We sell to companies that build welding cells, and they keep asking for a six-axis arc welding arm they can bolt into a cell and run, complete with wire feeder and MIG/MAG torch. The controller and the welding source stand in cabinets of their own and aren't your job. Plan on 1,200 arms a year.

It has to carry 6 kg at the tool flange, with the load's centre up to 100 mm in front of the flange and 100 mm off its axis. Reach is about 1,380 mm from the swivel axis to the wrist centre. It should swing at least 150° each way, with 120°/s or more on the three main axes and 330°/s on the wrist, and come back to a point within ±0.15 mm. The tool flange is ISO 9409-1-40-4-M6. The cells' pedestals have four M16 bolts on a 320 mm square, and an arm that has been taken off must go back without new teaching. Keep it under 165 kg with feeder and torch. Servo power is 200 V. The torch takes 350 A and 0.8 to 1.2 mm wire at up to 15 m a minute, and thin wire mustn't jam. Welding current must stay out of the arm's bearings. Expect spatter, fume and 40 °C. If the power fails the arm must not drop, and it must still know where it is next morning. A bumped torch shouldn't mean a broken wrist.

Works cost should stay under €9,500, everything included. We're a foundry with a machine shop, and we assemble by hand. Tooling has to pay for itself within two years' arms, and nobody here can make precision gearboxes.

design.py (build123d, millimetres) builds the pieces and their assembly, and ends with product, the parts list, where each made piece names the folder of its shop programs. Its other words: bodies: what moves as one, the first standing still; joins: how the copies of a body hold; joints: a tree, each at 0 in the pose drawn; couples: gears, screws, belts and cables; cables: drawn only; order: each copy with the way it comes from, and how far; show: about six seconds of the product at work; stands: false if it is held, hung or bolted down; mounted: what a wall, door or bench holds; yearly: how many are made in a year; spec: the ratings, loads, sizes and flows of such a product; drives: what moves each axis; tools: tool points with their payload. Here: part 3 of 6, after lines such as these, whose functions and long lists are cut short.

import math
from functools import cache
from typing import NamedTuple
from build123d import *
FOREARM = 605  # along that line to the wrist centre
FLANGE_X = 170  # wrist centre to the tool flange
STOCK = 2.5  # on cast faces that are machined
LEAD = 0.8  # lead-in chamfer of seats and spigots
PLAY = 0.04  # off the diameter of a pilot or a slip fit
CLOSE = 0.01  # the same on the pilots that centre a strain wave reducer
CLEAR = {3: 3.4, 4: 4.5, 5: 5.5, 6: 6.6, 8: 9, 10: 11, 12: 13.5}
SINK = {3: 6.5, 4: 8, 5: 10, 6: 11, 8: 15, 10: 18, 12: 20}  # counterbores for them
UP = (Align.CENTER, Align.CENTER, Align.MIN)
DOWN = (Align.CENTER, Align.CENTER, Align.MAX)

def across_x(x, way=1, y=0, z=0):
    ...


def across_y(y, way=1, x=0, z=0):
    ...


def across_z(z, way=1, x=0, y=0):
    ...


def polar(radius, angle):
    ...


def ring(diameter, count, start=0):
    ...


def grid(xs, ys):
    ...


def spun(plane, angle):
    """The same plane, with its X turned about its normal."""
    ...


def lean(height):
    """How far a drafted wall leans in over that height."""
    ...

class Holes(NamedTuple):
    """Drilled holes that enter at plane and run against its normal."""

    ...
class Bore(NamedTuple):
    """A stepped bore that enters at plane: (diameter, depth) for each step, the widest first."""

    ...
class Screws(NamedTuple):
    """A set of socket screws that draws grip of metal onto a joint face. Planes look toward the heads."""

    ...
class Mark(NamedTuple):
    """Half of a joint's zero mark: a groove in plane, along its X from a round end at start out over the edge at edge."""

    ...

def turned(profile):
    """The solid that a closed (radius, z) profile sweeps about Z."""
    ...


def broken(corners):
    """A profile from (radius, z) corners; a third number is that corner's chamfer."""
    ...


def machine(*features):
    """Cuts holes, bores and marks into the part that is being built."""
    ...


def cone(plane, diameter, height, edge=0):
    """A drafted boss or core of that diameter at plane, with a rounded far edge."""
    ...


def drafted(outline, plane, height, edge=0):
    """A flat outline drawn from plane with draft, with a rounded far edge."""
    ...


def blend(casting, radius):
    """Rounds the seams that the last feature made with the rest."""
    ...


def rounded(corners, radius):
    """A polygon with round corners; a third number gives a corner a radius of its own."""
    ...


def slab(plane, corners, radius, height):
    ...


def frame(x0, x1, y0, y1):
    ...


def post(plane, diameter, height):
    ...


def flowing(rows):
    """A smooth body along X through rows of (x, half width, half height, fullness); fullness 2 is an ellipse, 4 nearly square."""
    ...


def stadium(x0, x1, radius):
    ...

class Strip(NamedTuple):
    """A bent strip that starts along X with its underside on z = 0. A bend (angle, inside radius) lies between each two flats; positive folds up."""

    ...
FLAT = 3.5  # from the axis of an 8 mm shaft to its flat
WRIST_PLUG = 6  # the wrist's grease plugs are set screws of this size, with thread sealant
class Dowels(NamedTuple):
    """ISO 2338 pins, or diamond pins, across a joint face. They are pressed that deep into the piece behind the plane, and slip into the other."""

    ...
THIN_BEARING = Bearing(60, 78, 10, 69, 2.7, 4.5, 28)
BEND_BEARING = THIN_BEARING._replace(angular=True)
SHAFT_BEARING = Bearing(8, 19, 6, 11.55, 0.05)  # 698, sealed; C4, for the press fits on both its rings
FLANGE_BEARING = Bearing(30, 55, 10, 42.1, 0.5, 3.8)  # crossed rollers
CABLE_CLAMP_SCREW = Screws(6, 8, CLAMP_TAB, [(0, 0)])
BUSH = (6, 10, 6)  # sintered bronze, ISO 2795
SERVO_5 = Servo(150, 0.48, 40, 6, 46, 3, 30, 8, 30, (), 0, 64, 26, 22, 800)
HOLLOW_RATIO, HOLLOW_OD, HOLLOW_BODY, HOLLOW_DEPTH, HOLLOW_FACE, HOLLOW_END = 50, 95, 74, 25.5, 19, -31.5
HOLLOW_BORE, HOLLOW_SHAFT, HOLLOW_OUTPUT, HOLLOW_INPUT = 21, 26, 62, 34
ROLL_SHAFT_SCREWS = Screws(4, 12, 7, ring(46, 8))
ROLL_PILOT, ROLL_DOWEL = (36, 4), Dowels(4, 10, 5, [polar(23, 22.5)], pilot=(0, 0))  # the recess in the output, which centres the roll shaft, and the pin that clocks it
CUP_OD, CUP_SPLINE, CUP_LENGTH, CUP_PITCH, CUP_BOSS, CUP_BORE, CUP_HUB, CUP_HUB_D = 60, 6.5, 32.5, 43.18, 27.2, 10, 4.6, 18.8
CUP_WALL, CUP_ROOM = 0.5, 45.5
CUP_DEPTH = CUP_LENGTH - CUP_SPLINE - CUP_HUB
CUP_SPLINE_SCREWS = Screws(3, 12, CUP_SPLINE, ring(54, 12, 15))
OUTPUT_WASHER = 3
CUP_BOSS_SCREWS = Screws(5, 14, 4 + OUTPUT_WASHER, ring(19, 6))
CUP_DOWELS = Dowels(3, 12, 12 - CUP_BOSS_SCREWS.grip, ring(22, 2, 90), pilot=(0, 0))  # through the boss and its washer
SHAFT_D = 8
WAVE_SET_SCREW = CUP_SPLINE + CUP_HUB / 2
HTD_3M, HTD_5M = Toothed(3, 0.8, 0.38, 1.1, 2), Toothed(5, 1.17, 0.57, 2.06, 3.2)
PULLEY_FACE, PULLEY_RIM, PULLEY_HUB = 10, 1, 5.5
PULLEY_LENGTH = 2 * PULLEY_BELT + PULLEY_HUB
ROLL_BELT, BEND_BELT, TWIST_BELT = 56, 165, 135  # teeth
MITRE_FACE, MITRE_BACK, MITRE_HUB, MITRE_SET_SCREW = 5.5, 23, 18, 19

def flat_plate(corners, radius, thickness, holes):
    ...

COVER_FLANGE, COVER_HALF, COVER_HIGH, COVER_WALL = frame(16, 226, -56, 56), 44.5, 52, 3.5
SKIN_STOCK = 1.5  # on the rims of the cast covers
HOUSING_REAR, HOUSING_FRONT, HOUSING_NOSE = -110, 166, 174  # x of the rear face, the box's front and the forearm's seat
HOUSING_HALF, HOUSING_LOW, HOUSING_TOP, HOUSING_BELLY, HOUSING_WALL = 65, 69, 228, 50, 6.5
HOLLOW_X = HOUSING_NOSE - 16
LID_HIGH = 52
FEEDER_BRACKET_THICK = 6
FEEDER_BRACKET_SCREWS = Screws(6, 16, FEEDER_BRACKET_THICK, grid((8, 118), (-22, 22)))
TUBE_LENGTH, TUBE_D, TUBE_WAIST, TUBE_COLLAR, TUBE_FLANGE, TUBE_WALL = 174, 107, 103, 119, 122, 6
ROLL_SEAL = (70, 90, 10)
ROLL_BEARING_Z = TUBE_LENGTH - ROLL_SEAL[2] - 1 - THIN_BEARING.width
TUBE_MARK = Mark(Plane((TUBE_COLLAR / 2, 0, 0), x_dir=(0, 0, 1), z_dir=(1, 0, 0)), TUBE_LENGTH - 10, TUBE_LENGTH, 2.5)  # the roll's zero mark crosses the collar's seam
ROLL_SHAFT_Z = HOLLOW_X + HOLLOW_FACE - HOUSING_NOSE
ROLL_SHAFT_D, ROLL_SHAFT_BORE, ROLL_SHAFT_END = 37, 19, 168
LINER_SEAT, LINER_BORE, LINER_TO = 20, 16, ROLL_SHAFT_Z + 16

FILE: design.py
ROLL_FLANGE_SCREWS = Screws(4, 16, 8, ring(28.5, 8))
ROLL_SPIGOT_Z, ROLL_SHAFT_RIM = ROLL_SHAFT_Z - ROLL_PILOT[1] + 0.5, ROLL_SHAFT_Z + ROLL_SHAFT_SCREWS.grip
ROLL_SHAFT_PROFILE = [
    (HOLLOW_SHAFT / 2 + 1, ROLL_SPIGOT_Z), (ROLL_PILOT[0] / 2 - CLOSE / 2, ROLL_SPIGOT_Z, 0.5), (ROLL_PILOT[0] / 2 - CLOSE / 2, ROLL_SHAFT_Z), (HOLLOW_OUTPUT / 2 - 3, ROLL_SHAFT_Z, 0.5), (HOLLOW_OUTPUT / 2 - 3, ROLL_SHAFT_RIM, 0.5),
    (ROLL_SHAFT_D / 2 - PLAY / 2, ROLL_SHAFT_RIM), (ROLL_SHAFT_D / 2 - PLAY / 2, ROLL_SHAFT_END, LEAD), (ROLL_SHAFT_BORE / 2, ROLL_SHAFT_END, 0.5), (ROLL_SHAFT_BORE / 2, LINER_TO), (LINER_SEAT / 2, LINER_TO),
    (LINER_SEAT / 2, ROLL_SHAFT_Z + 2, 0.5), (HOLLOW_SHAFT / 2 + 1, ROLL_SHAFT_Z + 2),
]
ROLL_SHAFT_HOLES = [ROLL_SHAFT_SCREWS.clear(across_z(ROLL_SHAFT_Z)), ROLL_FLANGE_SCREWS.tapped(across_z(ROLL_SHAFT_END)), ROLL_DOWEL.slip(across_z(ROLL_SHAFT_Z))._replace(depth=ROLL_SHAFT_SCREWS.grip, through=True)]


def make_roll_shaft():
    with BuildPart() as shaft:
        add(turned(broken(ROLL_SHAFT_PROFILE)))
        machine(*ROLL_SHAFT_HOLES)
    return shaft.part


# The liner keeps the wrist's leads off the reducer's spinning input and its belt. It is pressed into the roll shaft
LINER_FROM = HOLLOW_X + HOLLOW_END - 28 - HOUSING_NOSE
LINER_PROFILE = [(LINER_BORE / 2, LINER_FROM, 0.5), (9.5, LINER_FROM, 0.3), (9.5, ROLL_SHAFT_Z + 2), (LINER_SEAT / 2 + 0.03, ROLL_SHAFT_Z + 2), (LINER_SEAT / 2 + 0.03, LINER_TO, 0.5), (LINER_BORE / 2, LINER_TO, 0.5)]


def make_cable_liner():
    return turned(broken(LINER_PROFILE))


FORK_ROOT, FORK_D, FORK_PILOT = -242, 115, 66
ROLL_FACE = FOREARM + FORK_ROOT - HOUSING_NOSE
FORK_SCREWS = Screws(8, 25, 14, grid((0,), (-47, 47)))
FORK_DOWEL = Dowels(6, 12, 7, [(46, 0)], pilot=(0, 0))
ROLL_FLANGE_PROFILE = [
    (ROLL_SHAFT_D / 2, ROLL_BEARING_Z - 1, 0.5), (THIN_BEARING.journal, ROLL_BEARING_Z - 1, LEAD), (THIN_BEARING.journal, ROLL_BEARING_Z + THIN_BEARING.width), (THIN_BEARING.bore / 2 + 2.5, ROLL_BEARING_Z + THIN_BEARING.width),
    (THIN_BEARING.bore / 2 + 2.5, ROLL_BEARING_Z + THIN_BEARING.width + 1), (ROLL_SEAL[0] / 2, ROLL_BEARING_Z + THIN_BEARING.width + 1, 1), (ROLL_SEAL[0] / 2, TUBE_LENGTH + 1.5), (FORK_D / 2 + 1, TUBE_LENGTH + 1.5, LEAD), (FORK_D / 2 + 1, ROLL_FACE, LEAD),
    (FORK_PILOT / 2 - PLAY / 2, ROLL_FACE), (FORK_PILOT / 2 - PLAY / 2, ROLL_FACE + 3, LEAD), (28, ROLL_FACE + 3, LEAD), (28, ROLL_SHAFT_END + ROLL_FLANGE_SCREWS.grip), (ROLL_SHAFT_BORE / 2, ROLL_SHAFT_END + ROLL_FLANGE_SCREWS.grip, 0.5), (ROLL_SHAFT_BORE / 2, ROLL_SHAFT_END), (ROLL_SHAFT_D / 2, ROLL_SHAFT_END),
]
ROLL_FLANGE_HOLES = [ROLL_FLANGE_SCREWS.clear(across_z(ROLL_SHAFT_END)), FORK_SCREWS.tapped(across_z(ROLL_FACE), ROLL_FACE - TUBE_LENGTH - 1.5), FORK_DOWEL.pressed(across_z(ROLL_FACE))]
ROLL_MARK = Mark(TUBE_MARK.plane.offset((FORK_D + 2 - TUBE_COLLAR) / 2), ROLL_FACE - 4, TUBE_LENGTH + 1.5)


def make_roll_flange():
    with BuildPart() as flange:
        add(turned(broken(ROLL_FLANGE_PROFILE)))
        machine(*ROLL_FLANGE_HOLES, ROLL_MARK)
    return flange.part


# The bush grips the wrist's leads in the roll flange, so that they twist in the shaft and not at their plugs
WRIST_LEADS = [(x, y, d) for y in (-3.2, 3.2) for x, d in ((-3.2, 5), (3.2, 4))]  # each motor's power lead and encoder lead
BUSH_SQUEEZE = 0.7


def make_lead_bush():
    """Slit rubber, squeezed by a fifth of its wall so that it grips the leads; its collar bears on z = 0."""
    r, collar, long = ROLL_SHAFT_BORE / 2 + BUSH_SQUEEZE, ROLL_SHAFT_BORE / 2 + 1.1, ROLL_FLANGE_SCREWS.grip
    with BuildPart() as bush:
        add(turned(broken([(0, -long), (r, -long, 1.5), (r, 0), (collar, 0), (collar, 2), (0, 2)])))
        machine(*[Holes(across_z(2), [(x, y)], d, long + 2) for x, y, d in WRIST_LEADS])
    return bush.part


# ---------------------------------------------------------------- Fork (frame FORK, about the wrist centre)
CHEEK_R, CHEEK_BACK, CHEEK_IN, CHEEK_OUT, CHEEK_WALL, CHEEK_FLOOR = 47, -190, 36, 59, 6.5, 45
WINDOW_X = -125
FORK_ROWS = [(FORK_ROOT + 8, 57.3, 57.3, 2), (-222, 55, 55, 2.05), (-200, 50, 48, 2.5), (-178, 46, 42.5, 3.2), (-156, 44, 39.8, 3.8), (-134, 44, 39, 4), (-112, 44, 39, 4)]
FORK_ROOM = (-230, -130.5, 37, 31)  # x from and to, half width, half height
MOTOR_WINDOW = frame(-229, -131.5, -22.5, 22.5)
SCREW_POCKET, GROOVE_END = (20, 40, -210), -130  # width, floor and end of the pockets for the fork's screws, and the end of the round grooves that lead to them
CARRIER_D, CARRIER_SEAT, CARRIER_FLANGE = 64, 43, 79
CARRIER_SCREWS = Screws(3, 10, 4.5, ring(71, 8, 22.5))
CHEEK_SCREWS = Screws(4, 20, 11, grid((-178, -36), (-40, 40)))
SLIDE_SCREWS = Screws(4, 12, 4, grid((0,), (-28, 28)))
MOTOR_5_X, MOTOR_6_X = -HTD_3M.span(BEND_BELT), -HTD_3M.span(TWIST_BELT)
FORK_JOINT = across_x(FORK_ROOT)
FORK_REAR = Bore(across_x(FORK_ROOT, -1), [(FORK_PILOT, 4)])
FORK_REAR_HOLES = [FORK_SCREWS.clear(FORK_JOINT)._replace(plane=FORK_REAR.plane), FORK_DOWEL.slip(FORK_JOINT)]
FORK_MARK = Mark(spun(across_z(-CHEEK_R, -1), -90), CHEEK_IN + 10, CHEEK_IN, 3.5)  # the bend's zero mark

def cheek_features(side):
    """The seat of a bearing carrier, and the holes for it, for the motor's slide and for the cover."""
    seat = across_y(side * CARRIER_SEAT, side)
    bores = [Bore(seat.offset(CHEEK_FLOOR - CARRIER_SEAT), [(CARRIER_FLANGE + 1, CHEEK_FLOOR - CARRIER_SEAT)], 0), Bore(seat, [(CARRIER_D, CARRIER_SEAT - CHEEK_IN + 0.5)], 0.5)]
    slide = across_y(side * CHEEK_FLOOR, side, MOTOR_6_X if side > 0 else MOTOR_5_X)
    return bores, [CARRIER_SCREWS.tapped(seat, CARRIER_SEAT - CHEEK_IN + 0.5), SLIDE_SCREWS.tapped(slide, CHEEK_FLOOR - FORK_ROOM[2] + 1), CHEEK_SCREWS.tapped(across_y(side * CHEEK_OUT, side))]


@cache
def fork_form():
    with BuildPart() as cheek:
        extrude(Plane.XZ.offset(CHEEK_IN - 1) * stadium(CHEEK_BACK, 0, CHEEK_R), amount=CHEEK_OUT + STOCK - CHEEK_IN + 1, dir=(0, -1, 0))
        fillet(cheek.faces().sort_by(Axis.Y)[-1].edges(), 6)
    with BuildPart() as window:
        for z in (-CHEEK_R - 3, 0, CHEEK_R + 3):
            with BuildSketch(Plane.XY.offset(z)):
                add(rounded(frame(WINDOW_X - lean(abs(z)), 2 * CHEEK_R, -CHEEK_IN - lean(abs(z)) / 2, CHEEK_IN + lean(abs(z)) / 2), 7))
        loft(ruled=True)
    with BuildPart() as fork:
        add(cheek.part)
        mirror(about=Plane.XZ)
        add(flowing(FORK_ROWS))
        blend(fork, 3)
        add(post(across_x(FORK_ROOT - STOCK), FORK_D, STOCK + 9))
        add(window.part, mode=Mode.SUBTRACT)
    return fork.part


@cache
def fork_core(prints=0):
    x0, x1, wide, high = FORK_ROOM
    with BuildPart() as pocket:
        with BuildSketch(Plane.XZ.offset(CHEEK_FLOOR)):
            add(stadium(CHEEK_BACK, 0, CHEEK_R - CHEEK_WALL))
            with Locations(*CHEEK_SCREWS.spots):
                Circle(5.5, mode=Mode.SUBTRACT)
        extrude(amount=CHEEK_OUT + STOCK - CHEEK_FLOOR)
        if prints:
            extrude(Plane.XZ.offset(CHEEK_OUT + STOCK) * stadium(CHEEK_BACK, 0, CHEEK_R - CHEEK_WALL), amount=prints, dir=(0, -1, 0))
    with BuildPart() as core:
        add(pocket.part)
        mirror(about=Plane.XZ)
        add(slab(across_x(x0), frame(-wide, wide, -high, high), 5, x1 - x0))
        add(slab(across_y(-CHEEK_FLOOR - 1), MOTOR_WINDOW, 8, 2 * CHEEK_FLOOR + 2))
        add(post(across_x(FORK_ROOT - STOCK - prints), FORK_PILOT - 2 * STOCK, x0 - FORK_ROOT + STOCK + prints + 2))
        add(post(across_y(-CHEEK_FLOOR - 1), CARRIER_D - 2 * STOCK, 2 * CHEEK_FLOOR + 2))
    return core.part


def make_fork():
    wide, floor, end = SCREW_POCKET
    with BuildPart() as fork:
        add(fork_form())
        add(fork_core(), mode=Mode.SUBTRACT)
        split(bisect_by=FORK_JOINT, keep=Keep.TOP)
        machine(FORK_REAR, *FORK_REAR_HOLES, FORK_MARK)
        for side in (-1, 1):
            split(bisect_by=across_y(side * CHEEK_OUT, side), keep=Keep.BOTTOM)
            add(slab(across_z(side * floor, side), frame(FORK_ROOT + FORK_SCREWS.grip, end, -wide / 2, wide / 2), 3, 20), mode=Mode.SUBTRACT)
            with BuildSketch(across_x(end - 4, z=side * (floor + wide))):
                SlotOverall(2 * wide, wide, rotation=90)
            extrude(amount=GROOVE_END - end + 4, mode=Mode.SUBTRACT)
            bores, holes = cheek_features(side)
            machine(*bores, *holes)
    return fork.part


CHEEK_COVER_HIGH, CHEEK_COVER_EDGE = 29, 20
CHEEK_COVER_SINKS = Bore(across_z(CHEEK_COVER_HIGH), [(SINK[4], CHEEK_COVER_HIGH - CHEEK_SCREWS.grip)], 0, CHEEK_SCREWS.spots)
CHEEK_COVER_HOLES = CHEEK_SCREWS.clear(across_z(0))


@cache
def cheek_cover_casting():
    rim, high = across_z(-SKIN_STOCK), CHEEK_COVER_HIGH + SKIN_STOCK
    with BuildPart() as room:
        add(drafted(stadium(CHEEK_BACK, 0, CHEEK_R - COVER_WALL), rim, high - COVER_WALL, CHEEK_COVER_EDGE - COVER_WALL))
        for x, y in CHEEK_SCREWS.spots:
            add(cone(across_z(CHEEK_COVER_HIGH, -1, x, y), 16, high + 1), mode=Mode.SUBTRACT)
    with BuildPart() as cover:
        add(drafted(stadium(CHEEK_BACK, 0, CHEEK_R), rim, high, CHEEK_COVER_EDGE))
        add(room.part, mode=Mode.SUBTRACT)
    return cover.part


def make_cheek_cover():
    with BuildPart() as cover:
        add(cheek_cover_casting())
        split(bisect_by=Plane.XY, keep=Keep.TOP)
        machine(CHEEK_COVER_SINKS, CHEEK_COVER_HOLES)
    return cover.part


# A wrist motor's slide: its slots let the belt be tensioned
SLIDE_OUTLINE = [(-20, -20, 5), (-9, -22, 2), (-8, -34, 6), (8, -34, 6), (9, -22, 2), (20, -20, 5), (20, 20, 5), (9, 22, 2), (8, 34, 6), (-8, 34, 6), (-9, 22, 2), (-20, 20, 5)]
SLIDE_SLOT, SLIDE_BORE = (8.5, CLEAR[4]), SERVO_5.pilot + 0.4
MOTOR_5_SCREWS = SERVO_5.screws(10)
SLIDE_HOLES = MOTOR_5_SCREWS.tapped(across_z(0, -1), SLIDE_SCREWS.grip)


def slide_outline():
    with BuildSketch() as outline:
        add(rounded(SLIDE_OUTLINE, 0))
        Circle(SLIDE_BORE / 2, mode=Mode.SUBTRACT)
        with Locations(*SLIDE_SCREWS.spots):
            SlotOverall(*SLIDE_SLOT, mode=Mode.SUBTRACT)
    return outline.sketch


def make_motor_slide():
    with BuildPart() as slide:
        extrude(slide_outline(), amount=SLIDE_SCREWS.grip, dir=(0, 0, 1))
        machine(SLIDE_HOLES)
    return slide.part


# ---------------------------------------------------------------- Wrist (frame WRIST). Its turned pieces have Z outward from the wrist centre
BARREL_R, BARREL_HALF, WRIST_END, WRIST_FLANGE = 45, 35, 98, 90
NECK_ROWS = [(12, 34.5, 42, 3), (30, 34.5, 39, 2.9), (48, 34.5, 36, 2.5), (66, 34.5, 35, 2.15), (78, 35.5, 35.5, 2), (88, 41, 41, 2)]
NECK_RIB, NECK_RIB_SIDES = (8, 94, 7, 26, 41.5), (-13, 13)  # from, to, width, and heights of foot and crest; two run along each side of the neck
GEAR_ROOM = (68, 14.5)  # diameter, half width
NECK_ROOM = (43, 81, 55)  # from, to, diameter
WRIST_BEARING_Y = BARREL_HALF - THIN_BEARING.width
BEND_SEAT = 46
BEND_FLOOR = BEND_SEAT - CUP_DEPTH - OUTPUT_WASHER
TWIST_SEAT = 113.6
PULLEY_Y = 66
SHIM = 0.5
PRELOAD_SHIM = (THIN_BEARING.outer - 5, THIN_BEARING.outer - 0.2, SHIM + 0.02)  # behind the twist side's outer ring; chosen at assembly, to preload the pair
QUILL_D, QUILL_BORE = 28, 16
CROSS_QUILL_SCREWS, TWIST_QUILL_SCREWS = Screws(3, 10, 5, ring(37, 4, 45)), Screws(3, 14, 7, ring(44, 4, 45))
TWIST_HOUSING_SCREWS = Screws(4, 22, 14, ring(80, 4, 45))


class Quill(NamedTuple):
    """A sleeve with two bearings for a mitre gear's shaft."""

    flange: float
    seat: float
    end: float
    screws: Screws

    @property
    def bearings(self):
        return MITRE_BACK + SHIM, self.end - SHAFT_BEARING.width

    @property
    def profile(self):
        nose, body, rim, seat, top = MITRE_BACK - 1, QUILL_D / 2 - PLAY / 2, self.flange / 2 - PLAY / 2, SHAFT_BEARING.seat / 2, self.seat + self.screws.grip
        before = [(body, nose, LEAD), (body, self.seat)] if self.seat > nose else []
        after = [(body, top), (body, self.end, 0.5)] if top < self.end else []
        inner = self.bearings[0] + SHAFT_BEARING.width
        return [(seat, nose, 0.5), *before, (rim, self.seat, 0.5), (rim, top, 0.5), *after, (seat, self.end, 0.5), (seat, self.bearings[1]), (QUILL_BORE / 2, self.bearings[1]), (QUILL_BORE / 2, inner), (seat, inner)]


CROSS_QUILL, TWIST_QUILL = Quill(44, MITRE_BACK - 1, 63.5, CROSS_QUILL_SCREWS), Quill(CUP_OD, WRIST_END - 4, WRIST_END + 3, TWIST_QUILL_SCREWS)
WRIST_BORES = {
    "bend side": Bore(across_y(-BARREL_HALF, -1), [(THIN_BEARING.seat, THIN_BEARING.width), (THIN_BEARING.outer - 5, BARREL_HALF - BEND_FLOOR)]),
    "twist side": Bore(across_y(BARREL_HALF), [(THIN_BEARING.seat, THIN_BEARING.width + SHIM), (THIN_BEARING.outer - 5, THIN_BEARING.width + 1), (CROSS_QUILL.flange, BARREL_HALF - CROSS_QUILL.seat), (30, BARREL_HALF - GEAR_ROOM[1] + 0.5)]),
    "neck": Bore(across_x(WRIST_END), [(TWIST_QUILL.flange, WRIST_END - TWIST_QUILL.seat), (QUILL_D, WRIST_END - 29)]),
}
# Grease goes in at the bend cap, through the bend reducer and the web to the mitre gears, and out at the barrel.
BARREL_UNDER = across_z(-BARREL_R, -1)
BARREL_MARK = Mark(spun(BARREL_UNDER, -90), BARREL_HALF - 8, BARREL_HALF)
WRIST_HOLES = {
    "dowels": CUP_DOWELS.pressed(across_y(-BEND_FLOOR, -1))._replace(depth=BEND_FLOOR - GEAR_ROOM[1], through=True),
    "grease way": Holes(across_y(-BEND_FLOOR, -1), [(0, 24)], 5, BEND_FLOOR - GEAR_ROOM[1]),
    "grease outlet": Holes(BARREL_UNDER, [(0, 0)], WRIST_PLUG, BARREL_R - GEAR_ROOM[0] / 2 + 0.5, "tapped"),
    "bend pilot": Holes(across_y(-BEND_FLOOR, -1), [(0, 0)], CUP_BORE, BEND_FLOOR - GEAR_ROOM[1], "reamed"),
    "bend side": CUP_BOSS_SCREWS.tapped(across_y(-BEND_FLOOR, -1), BEND_FLOOR - GEAR_ROOM[1]),
    "twist side": CROSS_QUILL_SCREWS.tapped(across_y(CROSS_QUILL.seat), CROSS_QUILL.seat - GEAR_ROOM[1]),
    "quill": TWIST_QUILL_SCREWS.tapped(across_x(TWIST_QUILL.seat)),
    "housing": TWIST_HOUSING_SCREWS.tapped(across_x(WRIST_END), 13),
}


@cache
def wrist_body_form():
    x0, x1, wide, foot, crest = NECK_RIB
    with BuildPart() as body:
        with Locations(Rot(90, 0, 0)):
            Cylinder(BARREL_R, 2 * (BARREL_HALF + STOCK))
        add(flowing(NECK_ROWS))
        blend(body, 2)
        add([drafted(rounded(frame(x0, x1, y - wide / 2, y + wide / 2), 2), across_z(side * foot, side), crest - foot, 2) for side in (-1, 1) for y in NECK_RIB_SIDES])
        add(across_x(0).location * turned(broken([(0, 85), (WRIST_FLANGE / 2 - 6, 85), (WRIST_FLANGE / 2, 88, 1), (WRIST_FLANGE / 2, WRIST_END + STOCK), (0, WRIST_END + STOCK)])))
    return body.part


@cache
def wrist_body_core(prints=0):
    mouth, out = THIN_BEARING.outer / 2 - 2.5 - STOCK, BARREL_HALF + STOCK + prints
    with BuildPart() as core:
        with Locations(Rot(90, 0, 0)):
            Cylinder(GEAR_ROOM[0] / 2, 2 * GEAR_ROOM[1])
        fillet(core.edges().filter_by(GeomType.CIRCLE), 4)
        add(across_y(0).location * turned([(0, 0), (15 - STOCK, 0), (15 - STOCK, WRIST_BEARING_Y + 1), (mouth, WRIST_BEARING_Y + 1), (mouth, out), (0, out)]))
        add(post(across_x(0), QUILL_D - 2 * STOCK, WRIST_END + STOCK + prints))
        add(across_x(0).location * turned(broken([(0, NECK_ROOM[0]), (NECK_ROOM[2] / 2, NECK_ROOM[0], 4), (NECK_ROOM[2] / 2, NECK_ROOM[1], 4), (0, NECK_ROOM[1])])))
    return core.part


def make_wrist_body():
    with BuildPart() as body:
        add(wrist_body_form())
        add(wrist_body_core(), mode=Mode.SUBTRACT)
        split(bisect_by=across_x(WRIST_END), keep=Keep.BOTTOM)
        for side in (-1, 1):
            add(post(across_y(side * BARREL_HALF, side), 2 * BARREL_R + 4, 10), mode=Mode.SUBTRACT)
        machine(*WRIST_BORES.values(), *WRIST_HOLES.values(), BARREL_MARK)
    return body.part


CARRIER_TOP, SPLINE_PILOT = CARRIER_SEAT + CARRIER_SCREWS.grip, BEND_SEAT + 3.5
CARRIER_JOURNAL = BEND_BEARING.bore / 2 - 0.01  # a slip fit: the carrier goes in through the cheek, where nothing can back the inner ring
CARRIER_PROFILE = [(CUP_ROOM / 2, WRIST_BEARING_Y, 0.5), (CARRIER_JOURNAL, WRIST_BEARING_Y, LEAD), (CARRIER_JOURNAL, BARREL_HALF), (CARRIER_D / 2 - PLAY / 2, BARREL_HALF, 0.3), (CARRIER_D / 2 - PLAY / 2, CARRIER_SEAT), (CARRIER_FLANGE / 2, CARRIER_SEAT, 0.3), (CARRIER_FLANGE / 2, CARRIER_TOP, 0.3), (CUP_OD / 2 + 2, CARRIER_TOP), (CUP_OD / 2 + 2, SPLINE_PILOT, 0.3), (CUP_OD / 2, SPLINE_PILOT, 0.3), (CUP_OD / 2, BEND_SEAT), (CUP_ROOM / 2, BEND_SEAT, 0.3)]
BEND_CAP_SCREWS = CUP_SPLINE_SCREWS._replace(length=18, grip=CUP_SPLINE + 5)
CARRIER_HOLES = [CARRIER_SCREWS.clear(across_z(CARRIER_SEAT)), BEND_CAP_SCREWS.tapped(across_z(BEND_SEAT))]


def bored(profile, *holes):
    """A turned piece with its holes."""
    with BuildPart() as piece:
        add(turned(broken(profile)))
        machine(*holes)
    return piece.part


def make_bearing_carrier():
    return bored(CARRIER_PROFILE, *CARRIER_HOLES)


BEND_HUB = BEND_SEAT + CUP_SPLINE + CUP_HUB
BEND_BEARING_Y = PULLEY_Y - 3 * SHIM - SHAFT_BEARING.width
SPLINE_TOP, BEND_CAP_TOP = BEND_SEAT + CUP_SPLINE, BEND_SEAT + BEND_CAP_SCREWS.grip
BEND_CAP_PROFILE = [
    (CUP_OD / 2, SPLINE_PILOT + 0.5, 0.3), (CUP_OD / 2 + 2, SPLINE_PILOT + 0.5, 0.3), (CUP_OD / 2 + 2, BEND_CAP_TOP, 0.5), (23, BEND_CAP_TOP), (23, BEND_CAP_TOP + 2), (14, PULLEY_Y - SHIM), (8, PULLEY_Y - SHIM), (8, BEND_BEARING_Y + SHAFT_BEARING.width),
    (SHAFT_BEARING.seat / 2, BEND_BEARING_Y + SHAFT_BEARING.width), (SHAFT_BEARING.seat / 2, BEND_HUB + 0.8, 0.4), (11, BEND_HUB + 0.8), (11, SPLINE_TOP + 1.5), (CUP_ROOM / 2, SPLINE_TOP + 1.5), (CUP_ROOM / 2, SPLINE_TOP), (CUP_OD / 2, SPLINE_TOP),
]
BEND_CAP_HOLES = Holes(across_z(BEND_CAP_TOP), BEND_CAP_SCREWS.spots, CLEAR[3], BEND_CAP_TOP - SPLINE_TOP)
BEND_GREASE_IN, BEND_GREASE_SINK = across_z(BEND_CAP_TOP + 2, x=19.5), 5
BEND_CAP_INLET = Holes(BEND_GREASE_IN.offset(BEND_GREASE_SINK), [(0, 0)], WRIST_PLUG, BEND_CAP_TOP + 0.5 - SPLINE_TOP + BEND_GREASE_SINK, "tapped", sink=(7, BEND_GREASE_SINK))

# Two screws with large washers keep the bearing's outer ring on its shoulder, against the wave generator's pull into the cup
KEEPER_WASHER, KEEPER_JOINT = (3.2, 9, 0.8), across_z(BEND_BEARING_Y, -1)  # ISO 7093
KEEPER_SCREWS = Screws(3, 6, KEEPER_WASHER[2], ring(26, 2, 90))
KEEPER_SINK = BEND_BEARING_Y - SPLINE_TOP
KEEPER_HOLES = KEEPER_SCREWS.tapped(KEEPER_JOINT.offset(KEEPER_SINK), PULLEY_Y - SHIM - SPLINE_TOP)._replace(sink=(KEEPER_WASHER[1] + 1, KEEPER_SINK))


def make_bend_cap():
    return bored(BEND_CAP_PROFILE, BEND_CAP_HOLES, BEND_CAP_INLET, KEEPER_HOLES)


def make_cross_quill():
    return bored(CROSS_QUILL.profile, CROSS_QUILL_SCREWS.clear(across_z(CROSS_QUILL.seat)))


def make_twist_quill():
    return bored(TWIST_QUILL.profile, TWIST_QUILL_SCREWS.clear(across_z(TWIST_QUILL.seat)))


class Shaft(NamedTuple):
    """An 8 mm shaft with a collar, a bearing's seat beside the collar, and a flat for each set screw."""

    start: float
    collar: tuple
    end: float
    flats: tuple  # the middle of each
    seat: int = -1  # the side of the collar on which a bearing is pressed: -1 or 1
    end_screw: int = 0  # the end that is tapped: -1 or 1
    tail: float = 0  # the length at its start that is turned down to run in a bush

    @property
    def profile(self):
        r, thin, journal, (low, high) = SHAFT_D / 2 - 0.01, BUSH[0] / 2 - 0.015, SHAFT_BEARING.journal, self.collar
        start = [(thin - 0.2, self.start), (thin, self.start + 1), (thin, self.start + self.tail), (r, self.start + self.tail, 0.4)] if self.tail else [(r, self.start, 0.4)]
        below = [(r, low - SHAFT_BEARING.width - 1), (journal, low - SHAFT_BEARING.width), (journal, low)] if self.seat < 0 else [(r, low)]
        above = [(journal, high), (journal, high + SHAFT_BEARING.width), (r, high + SHAFT_BEARING.width + 1)] if self.seat > 0 else [(r, high)]
        return [(0, self.start), *start, *below, (5.5, low), (5.5, high), *above, (r, self.end, 0.4), (0, self.end)]

    @property
    def end_face(self):
        return across_z(self.end if self.end_screw > 0 else self.start, self.end_screw)


FLAT_LONG = 5
WAVE_WASHER = (3.2, 12, 1)
WAVE_SCREW = Screws(3, 6, WAVE_WASHER[2] + 0.3, [(0, 0)])
TWIST_HUB = TWIST_SEAT - CUP_SPLINE - CUP_HUB
PULLEY_SET_SCREW = PULLEY_LENGTH - PULLEY_HUB / 2
BUSH_Y = BEND_FLOOR - 2.2 - BUSH[2]  # the bend shaft's second support, which keeps the belt's pull off the wave generator
BEND_SHAFT = Shaft(BUSH_Y, (BEND_HUB, BEND_BEARING_Y), PULLEY_Y + PULLEY_LENGTH, (BEND_SEAT + WAVE_SET_SCREW - 0.4, PULLEY_Y + PULLEY_SET_SCREW), seat=1, tail=BEND_SEAT - 0.5 - BUSH_Y)
CROSS_SHAFT = Shaft(11, (CROSS_QUILL.end, PULLEY_Y), PULLEY_Y + PULLEY_LENGTH, (MITRE_SET_SCREW, PULLEY_Y + PULLEY_SET_SCREW))
TWIST_SHAFT = Shaft(11, (TWIST_QUILL.end, TWIST_HUB), TWIST_SEAT - 0.3, (MITRE_SET_SCREW, TWIST_SEAT - WAVE_SET_SCREW + 0.4), end_screw=1)


def shaft(size):
    with BuildPart() as rod:
        add(turned(broken(size.profile)))
        for z in size.flats:
            add(slab(across_x(FLAT), frame(-SHAFT_D, SHAFT_D, z - FLAT_LONG / 2, z + FLAT_LONG / 2), 0, 2), mode=Mode.SUBTRACT)
        if size.end_screw:
            machine(WAVE_SCREW.tapped(size.end_face))
    return rod.part


def make_bend_shaft():
    return shaft(BEND_SHAFT)


def make_cross_shaft():
    return shaft(CROSS_SHAFT)


def make_twist_shaft():
    return shaft(TWIST_SHAFT)


# The washer under each flexspline's boss centres it on the piece that it drives, which lies at z = 0.
WASHER_SPIGOT, WASHER_BORE = CUP_BORE / 2 - CLOSE / 2, BUSH[0] + 1
OUTPUT_WASHER_PROFILE = [(WASHER_BORE / 2, -2), (WASHER_SPIGOT, -2, 0.4), (WASHER_SPIGOT, 0), (18, 0, 0.3), (18, OUTPUT_WASHER - 1, 0.3), (CUP_BOSS / 2, OUTPUT_WASHER - 1), (CUP_BOSS / 2, OUTPUT_WASHER), (WASHER_SPIGOT, OUTPUT_WASHER), (WASHER_SPIGOT, OUTPUT_WASHER + 2, 0.4), (WASHER_BORE / 2, OUTPUT_WASHER + 2)]
OUTPUT_WASHER_HOLES = [Holes(across_z(OUTPUT_WASHER), CUP_BOSS_SCREWS.spots, CLEAR[CUP_BOSS_SCREWS.size], OUTPUT_WASHER), CUP_DOWELS.slip(across_z(0), OUTPUT_WASHER)]


def make_output_washer():
    return bored(OUTPUT_WASHER_PROFILE, *OUTPUT_WASHER_HOLES)


FLANGE_BEARING_X = TWIST_SEAT + CUP_DEPTH + OUTPUT_WASHER
TWIST_D, TWIST_END = 72, FLANGE_BEARING_X + FLANGE_BEARING.width
FLANGE_SEAL, RETAINER_THICK = (35, 47, 7), 9
RETAINER_SCREWS = Screws(3, 10, 3.5, ring(63, 6))
RETAINER_JOINT, RETAINER_GAP = TWIST_END + 2, 0.3  # its spigot centres the seal, and the gap lets it clamp the bearing's split outer ring
HOUSING_END = RETAINER_JOINT - RETAINER_GAP
NIPPLE_AT = across_x(WRIST_FLANGE / 2, z=WRIST_END + 6)
TWIST_GREASE_OUT = across_x(-TWIST_D / 2, -1, z=FLANGE_BEARING_X - 7)  # across the reducer from the nipple
TWIST_RIM = WRIST_END + TWIST_HOUSING_SCREWS.grip
TWIST_HOUSING_PROFILE = [
    (CUP_OD / 2, WRIST_END, LEAD), (WRIST_FLANGE / 2, WRIST_END, LEAD), (WRIST_FLANGE / 2, TWIST_RIM, 1), (TWIST_D / 2, TWIST_RIM), (TWIST_D / 2, HOUSING_END, 0.5), (FLANGE_BEARING.outer / 2, HOUSING_END, 0.5),
    (FLANGE_BEARING.outer / 2, FLANGE_BEARING_X), (CUP_ROOM / 2, FLANGE_BEARING_X, 0.3), (CUP_ROOM / 2, TWIST_SEAT, 0.3), (CUP_OD / 2, TWIST_SEAT),
]
TWIST_HOUSING_HOLES = [TWIST_HOUSING_SCREWS.clear(across_z(WRIST_END))._replace(plane=across_z(WRIST_END, -1)), CUP_SPLINE_SCREWS.tapped(across_z(TWIST_SEAT, -1)), RETAINER_SCREWS.tapped(across_z(HOUSING_END)),
                       Holes(NIPPLE_AT, [(0, 0)], 6, (WRIST_FLANGE - CUP_OD) / 2 + 0.5, "tapped"), Holes(TWIST_GREASE_OUT, [(0, 0)], WRIST_PLUG, (TWIST_D - CUP_ROOM) / 2 + 0.5, "tapped")]
RETAINER_TOP = TWIST_END + RETAINER_THICK
RETAINER_PROFILE = [(22, TWIST_END), (FLANGE_BEARING.outer / 2 - PLAY / 2, TWIST_END, 0.4), (FLANGE_BEARING.outer / 2 - PLAY / 2, RETAINER_JOINT), (TWIST_D / 2, RETAINER_JOINT, 0.5), (TWIST_D / 2, RETAINER_TOP, 0.5), (FLANGE_SEAL[1] / 2, RETAINER_TOP, 0.5), (FLANGE_SEAL[1] / 2, RETAINER_TOP - FLANGE_SEAL[2] - 0.3), (22, RETAINER_TOP - FLANGE_SEAL[2] - 0.3)]
RETAINER_HOLES = RETAINER_SCREWS.clear(across_z(RETAINER_JOINT), RETAINER_TOP - RETAINER_JOINT - RETAINER_SCREWS.grip)
RETAINER_MARK = Mark(spun(across_z(RETAINER_TOP), -90), TWIST_D / 2 - 4, TWIST_D / 2)  # the twist's zero mark; the tool flange and the shock sensor have its other half


def make_twist_housing():
    return bored(TWIST_HOUSING_PROFILE, *TWIST_HOUSING_HOLES)


def make_bearing_retainer():
    return bored(RETAINER_PROFILE, RETAINER_HOLES, RETAINER_MARK)


# Tool flange to ISO 9409-1-40-4-M6: spigot 50 h8, recess 25 H7, dowel hole 6 H7
TOOL_SPIGOT, TOOL_RECESS, TOOL_RECESS_DEEP, TOOL_DOWEL = 50, 25, 6, FORK_DOWEL._replace(spots=[(20, 0)])
OUTPUT_RECESS = (CUP_BORE, 2.5)
TOOL_SCREWS = Screws(6, 14, 8, ring(40, 4, 45))
# The bearing's inner ring is pressed on, and the journal ends short of its face, so that the output washer clamps it.
FLANGE_JOURNAL, FLANGE_START = FLANGE_BEARING.bore / 2 + 0.005, FLANGE_BEARING_X + RETAINER_GAP
TOOL_FLANGE_PROFILE = [
    (0, FLANGE_START + OUTPUT_RECESS[1]), (CUP_BORE / 2, FLANGE_START + OUTPUT_RECESS[1]), (CUP_BORE / 2, FLANGE_START, 0.3), (FLANGE_JOURNAL, FLANGE_START, 0.5), (FLANGE_JOURNAL, TWIST_END), (FLANGE_SEAL[0] / 2, TWIST_END, LEAD),
    (FLANGE_SEAL[0] / 2, RETAINER_TOP + 0.6), (TOOL_SPIGOT / 2 - PLAY / 2, RETAINER_TOP + 0.6, 0.3), (TOOL_SPIGOT / 2 - PLAY / 2, FLANGE_X, 0.5), (TOOL_RECESS / 2, FLANGE_X, 0.5), (TOOL_RECESS / 2, FLANGE_X - TOOL_RECESS_DEEP), (0, FLANGE_X - TOOL_RECESS_DEEP),
]
TOOL_FLANGE_HOLES = {
    "flexspline screws": CUP_BOSS_SCREWS.tapped(across_z(FLANGE_START, -1)), "flexspline dowels": CUP_DOWELS.pressed(across_z(FLANGE_START, -1)),
    "tool screws": TOOL_SCREWS.tapped(across_z(FLANGE_X)), "tool dowel": TOOL_DOWEL.pressed(across_z(FLANGE_X)),
}
TOOL_MARK = Mark(RETAINER_MARK.plane.offset(FLANGE_X - RETAINER_TOP), TOOL_SPIGOT / 2 - 2, TOOL_SPIGOT / 2)


def make_tool_flange():
    return bored(TOOL_FLANGE_PROFILE, *TOOL_FLANGE_HOLES.values(), TOOL_MARK)


# ---------------------------------------------------------------- Shock sensor, torch holder and torch (frame WRIST)
# The insulator has two screw rings, and no metal passes through it: the tool screws hold it to the flange, and the sensor's body is screwed to its inserts.
# The holder stands on a plate of its own, which springs press against the body's lip; in a collision it tilts and opens the contact
SENSOR_D, SENSOR_TOP, SENSOR_END = 96, 200, 204
INSULATOR, INSULATOR_HUB = (FLANGE_X + 3, FLANGE_X + 10), (88, FLANGE_X + 16)  # from and to; diameter and top
SENSOR_JOINT = across_z(INSULATOR_HUB[1])
SENSOR_SCREWS, SENSOR_DOWEL = Screws(5, 14, 7, ring(76, 4, 45)), ROLL_DOWEL._replace(spots=[(38, 0)], pilot=())
PLATE_D, PLATE_RIM, PLATE_FROM, SENSOR_LIP = 50, 60, 195, 197.5
HOLDER_HALF, HOLDER_FOOT_HIGH = 20, 36
HOLDER_SCREWS, HOLDER_DOWELS = Screws(6, 35, 27, grid((-18, 8), (0,))), Dowels(5, 12, 6, grid((-5,), (-14, 14)))
TORCH_TILT, TORCH_D, SLEEVE_D, SLEEVE_FLAT, SLEEVE_FROM, SLEEVE_TO = 7, 50, 76, 35, -72, 30
TORCH_AT = Pos(300, 104, 0) * Rot(0, 0, TORCH_TILT) * Plane.YZ.location  # Z along the torch, X away from axis 6
SLEEVE_SCREWS = Screws(6, 25, 17, grid((0,), (-14, 20)))
SLEEVE_DOWELS, SLEEVE_ARM = HOLDER_DOWELS._replace(spots=grid((0,), (3, 34))), 24
(HOLDER_ROUND, HOLDER_DIAMOND), (SLEEVE_ROUND, SLEEVE_DIAMOND) = HOLDER_DOWELS.round_and_diamond(), SLEEVE_DOWELS.round_and_diamond()
TORCH_KEY = (6, 2.8)  # width and depth of the keyway that sets the swan neck's direction
SLEEVE_SEAM = (2, 1.5, 1)  # place, width and depth of the groove round the clamp
SLIT, PINCH_Y = 2, 30
PINCH_SCREWS = Screws(6, 22, 10, grid((PINCH_Y,), (-14, 16)))
SLEEVE_JOINT = Plane((-SLEEVE_FLAT, 0, 0), x_dir=(0, 1, 0), z_dir=(-1, 0, 0))
PINCH_JOINT = Plane((0, 0, 0), x_dir=(0, 1, 0), z_dir=(-1, 0, 0))
NECK_FROM, NECK_RADIUS, NECK_ANGLE, NECK_RUN, NOZZLE_LONG, STICK_OUT = 135, 80, 52, 45, 70, 15  # the swan neck and its nozzle
NOZZLE_AT = Pos(-NECK_RADIUS, 0, NECK_FROM) * Rot(0, -NECK_ANGLE, 0) * Pos(NECK_RADIUS, 0, NECK_RUN)
TORCH_TAIL = -165


def make_sensor_base():
    skirt, rim, joint = RETAINER_TOP + 1.5, FLANGE_X - 3, across_z(FLANGE_X)
    with BuildPart() as base:
        add(turned(broken([(0, FLANGE_X), (TOOL_SPIGOT / 2, FLANGE_X), (TOOL_SPIGOT / 2, skirt, 0.5), (TWIST_D / 2 - 1, skirt, 0.5), (TWIST_D / 2 - 1, rim), (SENSOR_D / 2 - 2, rim, 1), (SENSOR_D / 2 - 2, INSULATOR[0]), (0, INSULATOR[0])])))
        machine(TOOL_SCREWS.clear(joint), TOOL_DOWEL.slip(joint), RETAINER_MARK._replace(plane=spun(across_z(skirt, -1), 90)))
    return base.part


def make_sensor_insulator():
    r, hub, top, joint = SENSOR_D / 2 + 1, INSULATOR_HUB[0] / 2 - PLAY / 2, INSULATOR_HUB[1], across_z(FLANGE_X)
    with BuildPart() as disc:
        add(turned(broken([(0, INSULATOR[0]), (r, INSULATOR[0], 1), (r, INSULATOR[1], 1), (hub, INSULATOR[1]), (hub, top, LEAD), (0, top)])))
        machine(TOOL_SCREWS.clear(joint, top - FLANGE_X - TOOL_SCREWS.grip), TOOL_DOWEL.slip(joint), SENSOR_SCREWS.tapped(SENSOR_JOINT), SENSOR_DOWEL.pressed(SENSOR_JOINT))
    return disc.part


def make_sensor_body():
    r, hub, low, seat, room = SENSOR_D / 2, INSULATOR_HUB[0] / 2, INSULATOR[1] + 0.3, INSULATOR_HUB[1], PLATE_RIM / 2 + 0.5
    outside = [(r, low, 1), (r, seat + 3, 1), (r - 3, seat + 3), (r - 3, seat + 6), (r - 1, seat + 6, 1), (r - 1, SENSOR_TOP, 3)]
    with BuildPart() as body:
        add(turned(broken([(0, seat + 2), (28, seat + 2), (28, seat), (hub, seat), (hub, low, 0.5), *outside, (PLATE_D / 2 + 1, SENSOR_TOP), (PLATE_D / 2 + 1, SENSOR_LIP), (room, SENSOR_LIP), (room, seat + 4), (0, seat + 4)])))
        machine(SENSOR_SCREWS.clear(SENSOR_JOINT, SENSOR_TOP - seat - SENSOR_SCREWS.grip), SENSOR_DOWEL.slip(SENSOR_JOINT))
    return body.part


SENSOR_PLATE_HOLES = HOLDER_SCREWS.tapped(across_z(SENSOR_END), SENSOR_END - PLATE_FROM)


def make_sensor_plate():
    profile = [(0, PLATE_FROM), (PLATE_RIM / 2, PLATE_FROM, 0.5), (PLATE_RIM / 2, SENSOR_LIP), (PLATE_D / 2, SENSOR_LIP), (PLATE_D / 2, SENSOR_END, 0.5), (0, SENSOR_END)]
    return bored(profile, SENSOR_PLATE_HOLES, HOLDER_DOWELS.pressed(across_z(SENSOR_END)))


def holder_corners():
    """The holder's side: a foot on the sensor, and an arm along the torch."""
    pad = [(TORCH_AT * Pos(x, 0, z)).position for x, z in ((-SLEEVE_FLAT - SLEEVE_ARM, -45), (-SLEEVE_FLAT - SLEEVE_ARM, 26), (-SLEEVE_FLAT, 26), (-SLEEVE_FLAT, -84))]
    top = SENSOR_END + HOLDER_FOOT_HIGH
    return [(SENSOR_END, -36, 2), (top, -36, 5), (top, 20, 12), (pad[0].X, pad[0].Y, 12), (pad[1].X, pad[1].Y, 5), (pad[2].X, pad[2].Y, 2), (pad[3].X, pad[3].Y, 5), (SENSOR_END, 42, 2)]


HOLDER_PAD = Plane(TORCH_AT * SLEEVE_JOINT.location)
HOLDER_HOLES = {
    "foot screws": HOLDER_SCREWS.clear(across_x(SENSOR_END), HOLDER_FOOT_HIGH - HOLDER_SCREWS.grip), "foot dowels": HOLDER_DOWELS.slip(across_x(SENSOR_END), HOLDER_FOOT_HIGH),
    "clamp screws": SLEEVE_SCREWS.clear(HOLDER_PAD, SLEEVE_ARM - SLEEVE_SCREWS.grip), "clamp dowels": SLEEVE_DOWELS.slip(HOLDER_PAD, SLEEVE_ARM),
}


def make_torch_holder():
    with BuildPart() as holder:
        extrude(rounded(holder_corners(), 0), amount=HOLDER_HALF, both=True)
        machine(*HOLDER_HOLES.values())
    return holder.part


SLEEVE_PROFILE = [(TORCH_D / 2, SLEEVE_FROM, LEAD), (SLEEVE_D / 2 - 7, SLEEVE_FROM), (SLEEVE_D / 2, SLEEVE_FROM + 22), (SLEEVE_D / 2, SLEEVE_TO, 2), (TORCH_D / 2, SLEEVE_TO, LEAD)]
PINCH_SEAT, PINCH_NOTCH, PINCH_NOTCH_FROM = PINCH_JOINT.offset(PINCH_SCREWS.grip), 14, PINCH_Y - SINK[6] / 2
SLEEVE_HOLES = [SLEEVE_SCREWS.tapped(SLEEVE_JOINT, SLEEVE_FLAT - TORCH_D / 2 + 0.5), PINCH_SCREWS.clear(PINCH_JOINT), PINCH_SCREWS.tapped(PINCH_JOINT), SLEEVE_DOWELS.pressed(SLEEVE_JOINT)]


def make_torch_clamp():
    (seam, wide, deep), (key, keyway) = SLEEVE_SEAM, TORCH_KEY
    with BuildPart() as clamp:
        add(turned(broken(SLEEVE_PROFILE)))
        add(turned(frame(SLEEVE_D / 2 - deep, SLEEVE_D, seam, seam + wide)), mode=Mode.SUBTRACT)
        add(slab(across_z(SLEEVE_FROM), frame(0, TORCH_D / 2 + keyway, -key / 2, key / 2), 0, SLEEVE_TO - SLEEVE_FROM), mode=Mode.SUBTRACT)
        split(bisect_by=SLEEVE_JOINT, keep=Keep.BOTTOM)
        with BuildSketch(PINCH_SEAT):
            with Locations(*[(0, along) for _, along in PINCH_SCREWS.spots]):
                add(stadium(PINCH_NOTCH_FROM + PINCH_NOTCH / 2, SLEEVE_D, PINCH_NOTCH / 2))
        extrude(amount=SLEEVE_D, mode=Mode.SUBTRACT)
        machine(*SLEEVE_HOLES)
        add(slab(across_z(SLEEVE_FROM), frame(-SLIT / 2, SLIT / 2, 0, SLEEVE_D), 0, SLEEVE_TO - SLEEVE_FROM), mode=Mode.SUBTRACT)
    return clamp.part


def make_torch_body():
    r = TORCH_D / 2 - 0.01
    with BuildPart() as body:
        with BuildSketch(Plane.XZ):
            add(rounded([(0, TORCH_TAIL), (18, TORCH_TAIL, 6), (19, -112), (r - 2, -108, 2), (r, SLEEVE_FROM - 4), (r, SLEEVE_TO), (27, SLEEVE_TO), (27, SLEEVE_TO + 8, 2), (24, SLEEVE_TO + 10), (21, 76, 2), (0, 76)], 0))
        revolve(axis=Axis.Z)
        extrude(Plane((r - 3, 0, 0), x_dir=(0, 0, 1), z_dir=(1, 0, 0)) * stadium(-15, 20, TORCH_KEY[0] / 2 - 0.01), amount=2.7 + TORCH_KEY[1])
        with Locations((0, 0, SLEEVE_TO + 14)), PolarLocations(24.5, 8):  # flutes of the union nut
            Cylinder(3.5, 40, align=UP, mode=Mode.SUBTRACT)
    return body.part


def make_torch_ring():
    return turned(broken([(0, 76), (19.5, 76, 1), (19.5, 84, 1), (0, 84)]))


def make_torch_neck():
    with BuildPart() as neck:
        add(turned(broken([(0, 84), (15, 84), (14.5, 118, 0.8), (13, 118), (13, NECK_FROM, 2), (0, NECK_FROM)])))
        with BuildSketch(Plane.XY.offset(NECK_FROM)):
            Circle(9)
        revolve(axis=Axis((-NECK_RADIUS, 0, NECK_FROM), (0, -1, 0)), revolution_arc=NECK_ANGLE)
        with Locations(NOZZLE_AT):
            Cylinder(9, NECK_RUN, align=DOWN)
    return neck.part


def make_gas_nozzle():
    """With the contact tip inside it."""
    return turned(broken([(0.6, 0), (12, 0, 1), (12, NOZZLE_LONG - 25), (9.5, NOZZLE_LONG), (8, NOZZLE_LONG), (10, NOZZLE_LONG - 26), (10, 20), (4, 20), (4, NOZZLE_LONG - 3, 1.5), (0.6, NOZZLE_LONG - 3)]))


# ---------------------------------------------------------------- Wire feeder and its brackets (frame ELBOW)
FEED_TILT, FEED_UNDER = 24, 286  # the feeder plate's slope, and its underside's distance from the elbow axis
FEED = Rot(0, -FEED_TILT, 0) * Pos(0, 0, FEED_UNDER)  # X along that underside
DECK_Z = HOUSING_TOP + LID_HIGH
BRACKET_FROM, BRACKET_TO, BRACKET_WIDE, LIP = -8, 226, 70, 36
POST_X, POST_SIZE = 64, (50, 60)  # the block under the feeder plate
POST_FOOT_SCREWS = grid((POST_X,), (-16, 16))  # countersunk M6, from below

def feeder_bracket():
    t = radius = FEEDER_BRACKET_THICK
    rise = (FEED_UNDER - t - radius + (BRACKET_TO - t - radius) * math.sin(math.radians(FEED_TILT))) / math.cos(math.radians(FEED_TILT)) - DECK_Z - t - radius
    holes = [(0, x - BRACKET_FROM, y, CLEAR[6]) for x, y in FEEDER_BRACKET_SCREWS.spots + POST_FOOT_SCREWS]
    return Strip(t, BRACKET_WIDE, (BRACKET_TO - t - radius - BRACKET_FROM, rise, LIP), ((90, radius), (90 + FEED_TILT, radius)), tuple(holes), 6)


FEEDER_BRACKET = feeder_bracket()
FEEDER_BRACKET_AT = Pos(BRACKET_FROM, 0, DECK_Z)
LIP_START = (FEED.inverse() * FEEDER_BRACKET_AT * FEEDER_BRACKET.planes()[2].location).position.X
LIP_HOLE = 22
LIP_HOLES = Holes(FEEDER_BRACKET.planes()[2].offset(FEEDER_BRACKET_THICK), grid((LIP_HOLE,), (-24, 24)), 6, FEEDER_BRACKET_THICK, "tapped")
POST_TOP = (FEED_UNDER + POST_X * math.sin(math.radians(FEED_TILT))) / math.cos(math.radians(FEED_TILT))
POST_ALONG = (FEED.inverse() * Pos(POST_X, 0, POST_TOP)).position.X
FEED_PLATE_THICK, FEED_PLATE_FROM, FEEDER_X = 6, 34, 205
LIP_SCREWS = Screws(6, 12, FEED_PLATE_THICK, grid((LIP_START - LIP_HOLE,), (-24, 24)))
POST_SCREWS = Screws(6, 16, FEED_PLATE_THICK, grid((POST_ALONG,), (-22, 22)))
FEEDER_FEET = (-60, 108)
FEEDER_SCREWS = Screws(6, 14, 8, grid([FEEDER_X + x for x in FEEDER_FEET], (-24, -10)))
FEED_AXIS, FEED_ROLL_R, WIRE_Y = 121, 16, 34  # the rolls and the wire lie on the feeder's far side
WIRE_Z = FEED_AXIS + FEED_ROLL_R
HOSE_BRACKET, HOSE_SCREW_ALONG, HOSE_SCREW_SIDES = Strip(5, 44, (36, 80, 21, 77), ((90, 5), (-90, 5), (90, 5))), 12, (-12, 12)
HOSE_FOOT, HOSE_HOLE = FEED_PLATE_FROM + 46, WIRE_Z - HOSE_BRACKET.planes()[3].origin.Z  # the coupling lies in line with the feeder's inlet
HOSE_BRACKET = HOSE_BRACKET._replace(holes=((3, HOSE_HOLE, 0, 16.5), *[(0, HOSE_SCREW_ALONG, y, CLEAR[5]) for y in HOSE_SCREW_SIDES]))
HOSE_BRACKET_AT = FEED * Pos(HOSE_FOOT, WIRE_Y, FEED_PLATE_THICK) * Rot(0, 0, 180)
HOSE_SCREWS = Screws(5, 10, HOSE_BRACKET.thickness, grid((HOSE_FOOT - HOSE_SCREW_ALONG,), [WIRE_Y + y for y in HOSE_SCREW_SIDES]))
FEED_PLATE_EAR = WIRE_Y + HOSE_BRACKET.width / 2  # on the far side, under the hose bracket
FEED_PLATE_OUTLINE = [*frame(FEED_PLATE_FROM, LIP_START + 2, -BRACKET_WIDE / 2, BRACKET_WIDE / 2)[:3], (HOSE_FOOT + 25, BRACKET_WIDE / 2), (HOSE_FOOT + 4, FEED_PLATE_EAR), (FEED_PLATE_FROM, FEED_PLATE_EAR)]
FEED_PLATE_HOLES = [(x, y, CLEAR[6]) for screws in (LIP_SCREWS, POST_SCREWS) for x, y in screws.spots]
BUNDLE_CLAMP, BUNDLE_D = across_z(FEED_PLATE_THICK, x=62, y=-24), 34  # it takes the supply bundle's pull off the feeder's terminals
FEED_PLATE_TAPS = [screws.tapped(joint, FEED_PLATE_THICK) for screws, joint in ((HOSE_SCREWS, across_z(FEED_PLATE_THICK)), (FEEDER_SCREWS, across_z(FEED_PLATE_THICK)), (CABLE_CLAMP_SCREW, BUNDLE_CLAMP))]
COUNTERSINK = 13.5


def make_feeder_bracket():
    with BuildPart() as bracket:
        add(FEEDER_BRACKET.solid())
        machine(LIP_HOLES)
        with Locations(*[(x - BRACKET_FROM, y) for x, y in POST_FOOT_SCREWS]):
            Cone(COUNTERSINK / 2, CLEAR[6] / 2, (COUNTERSINK - CLEAR[6]) / 2, align=UP, mode=Mode.SUBTRACT)
    return bracket.part


@cache
def make_countersunk_screw(length):
    """ISO 10642 M6."""
    with BuildPart() as screw:
        add(turned(broken([(0, -length), (3, -length, 0.6), (3, -3.72), (6.72, 0), (0, 0)])))
        with BuildSketch():
            RegularPolygon(2, 6, major_radius=False)
        extrude(amount=-2.5, mode=Mode.SUBTRACT)
    return screw.part


def make_feeder_plate():
    with BuildPart() as plate:
        add(flat_plate(FEED_PLATE_OUTLINE, FEEDER_BRACKET.corner, FEED_PLATE_THICK, FEED_PLATE_HOLES))
        machine(*FEED_PLATE_TAPS)
    return plate.part


def make_hose_bracket():
    return HOSE_BRACKET.solid()


POST_AT = Pos(POST_X, 0, DECK_Z + FEEDER_BRACKET_THICK)
POST_SLOPE = Plane(POST_AT.inverse() * FEED)
POST_HOLES = [Holes(across_z(0, -1), [(0, y) for _, y in POST_FOOT_SCREWS], 6, 14, "tapped", False), POST_SCREWS.tapped(POST_SLOPE)]


def make_feeder_post():
    with BuildPart() as block:
        Box(*POST_SIZE, POST_TOP - DECK_Z + POST_SIZE[0], align=UP)
        split(bisect_by=POST_SLOPE, keep=Keep.BOTTOM)
        machine(*POST_HOLES)
    return block.part


# The feeder stands on z = 0 and pushes the wire along X. Its drive is live with the welding current, and is sold insulated from its feet.
FEEDER_AT = FEED * Pos(FEEDER_X, 0, FEED_PLATE_THICK)
FEED_MOTOR_AT = across_y(-4, -1, z=FEED_AXIS).location
FEED_MOTOR_D, BRUSH_CIRCLE, BRUSH_ANGLES = 150, 62, (170, 260, 350)
BRUSH_HOLES = Holes(across_z(45), [polar(BRUSH_CIRCLE / 2, angle) for angle in BRUSH_ANGLES], 12, 6, "tapped", False, fine=1)
OUTLET_X, OUTLET_Z, OUTLET_TILT, OUTLET_THREAD = 150, 110, 14, 20
OUTLET_AT = Pos(OUTLET_X, WIRE_Y, OUTLET_Z) * Rot(0, OUTLET_TILT, 0) * Plane.YZ.location
GAS_VALVE, WELD_STUD = (78, -24, 30), (146, -8, 62)
FEED_MOTOR_JOINT, FEED_MOTOR_SCREWS = across_y(-4, z=FEED_AXIS), Screws(6, 35, 26, ring(84, 4, 45))
# The geared motor's keyed shaft turns the feed roll. The spring's 150 N on the arm press the wire into its groove with 250 N
FRAME_FACE, FEED_ROLL_WIDE, FEED_SHAFT, FEED_JOURNAL, FEED_KEY = 22, 20, 12, 15, (4, 14)
FEED_ROLL_AT = across_y(FRAME_FACE + 1, z=FEED_AXIS).location
FEED_SHAFT_END, FEED_KEY_AT = across_z(FEED_ROLL_WIDE - 1), Pos(FEED_SHAFT / 2 - 0.6 * FEED_KEY[0], 0, FEED_ROLL_WIDE / 2 - 1) * Rot(0, 90, 0)
FEED_COLLAR = (24, 10, 13)  # diameter, and from and to inside the motor
WIRE_D, GUIDE_BORE, GUIDE_D, GUIDE_TIP, INLET_X = 1.2, 2, 6, 11, -108
PRESSURE_ROLL = (10, 26, 8)  # bore, diameter, width
PRESSURE_ROLL_AT = across_y(WIRE_Y - PRESSURE_ROLL[2] / 2, z=WIRE_Z + (WIRE_D + PRESSURE_ROLL[1]) / 2)
PIVOT, PIVOT_PIN, PIVOT_LONG, PIVOT_WASHER = across_y(FRAME_FACE, x=-64, z=184), 12, 24, (6.4, 18, 1.6)
PIVOT_END, PIVOT_SCREW = PIVOT.offset(PIVOT_LONG), Screws(6, 12, PIVOT_WASHER[2], [(0, 0)])
TENSION_AT, TENSION_LUG, TENSION_SCREW = across_z(166, -1, 44, 46), (10, 20), Screws(6, 55, 45, [(0, 0)])  # from the arm's ear down: the frame's lug, the spring's seat
TENSION_SPRING, TENSION_WASHER = (2, 12, 28), (6.4, 12, 1.6)  # wire, outside, free length
SPRING_FITTED = TENSION_SCREW.grip - TENSION_WASHER[2] - TENSION_LUG[1]
GUIDE_KNEE = OUTLET_X - (WIRE_Z - OUTLET_Z) / math.tan(math.radians(OUTLET_TILT))  # where the wire's line meets the outlet's
GUIDE_RADIUS = 220
GUIDE_ARC = GUIDE_KNEE - GUIDE_RADIUS * math.tan(math.radians(OUTLET_TILT / 2))
FEEDER_THREADS = [PIVOT_SCREW.tapped(PIVOT_END), Holes(Plane(OUTLET_AT), [(0, 0)], OUTLET_THREAD, 16, "tapped", False, fine=1.5)]
ARM_EAR_THREAD = TENSION_SCREW.tapped(TENSION_AT, 12)


def outlet_guide(d):
    """From the rolls, round a gentle bend and on to the outlet's face."""
    with BuildPart() as guide:
        with BuildSketch(across_x(GUIDE_ARC, y=WIRE_Y, z=WIRE_Z)):
            Circle(d / 2)
        revolve(axis=Axis((GUIDE_ARC, WIRE_Y, WIRE_Z - GUIDE_RADIUS), (0, 1, 0)), revolution_arc=OUTLET_TILT)
        add(post(across_x(GUIDE_TIP, y=WIRE_Y, z=WIRE_Z), d, GUIDE_ARC - GUIDE_TIP))
        add(post(Plane(OUTLET_AT * Rot(180, 0, 0)), d, math.hypot(OUTLET_X - GUIDE_KNEE, WIRE_Z - OUTLET_Z) - (GUIDE_KNEE - GUIDE_ARC)))
    return guide.part
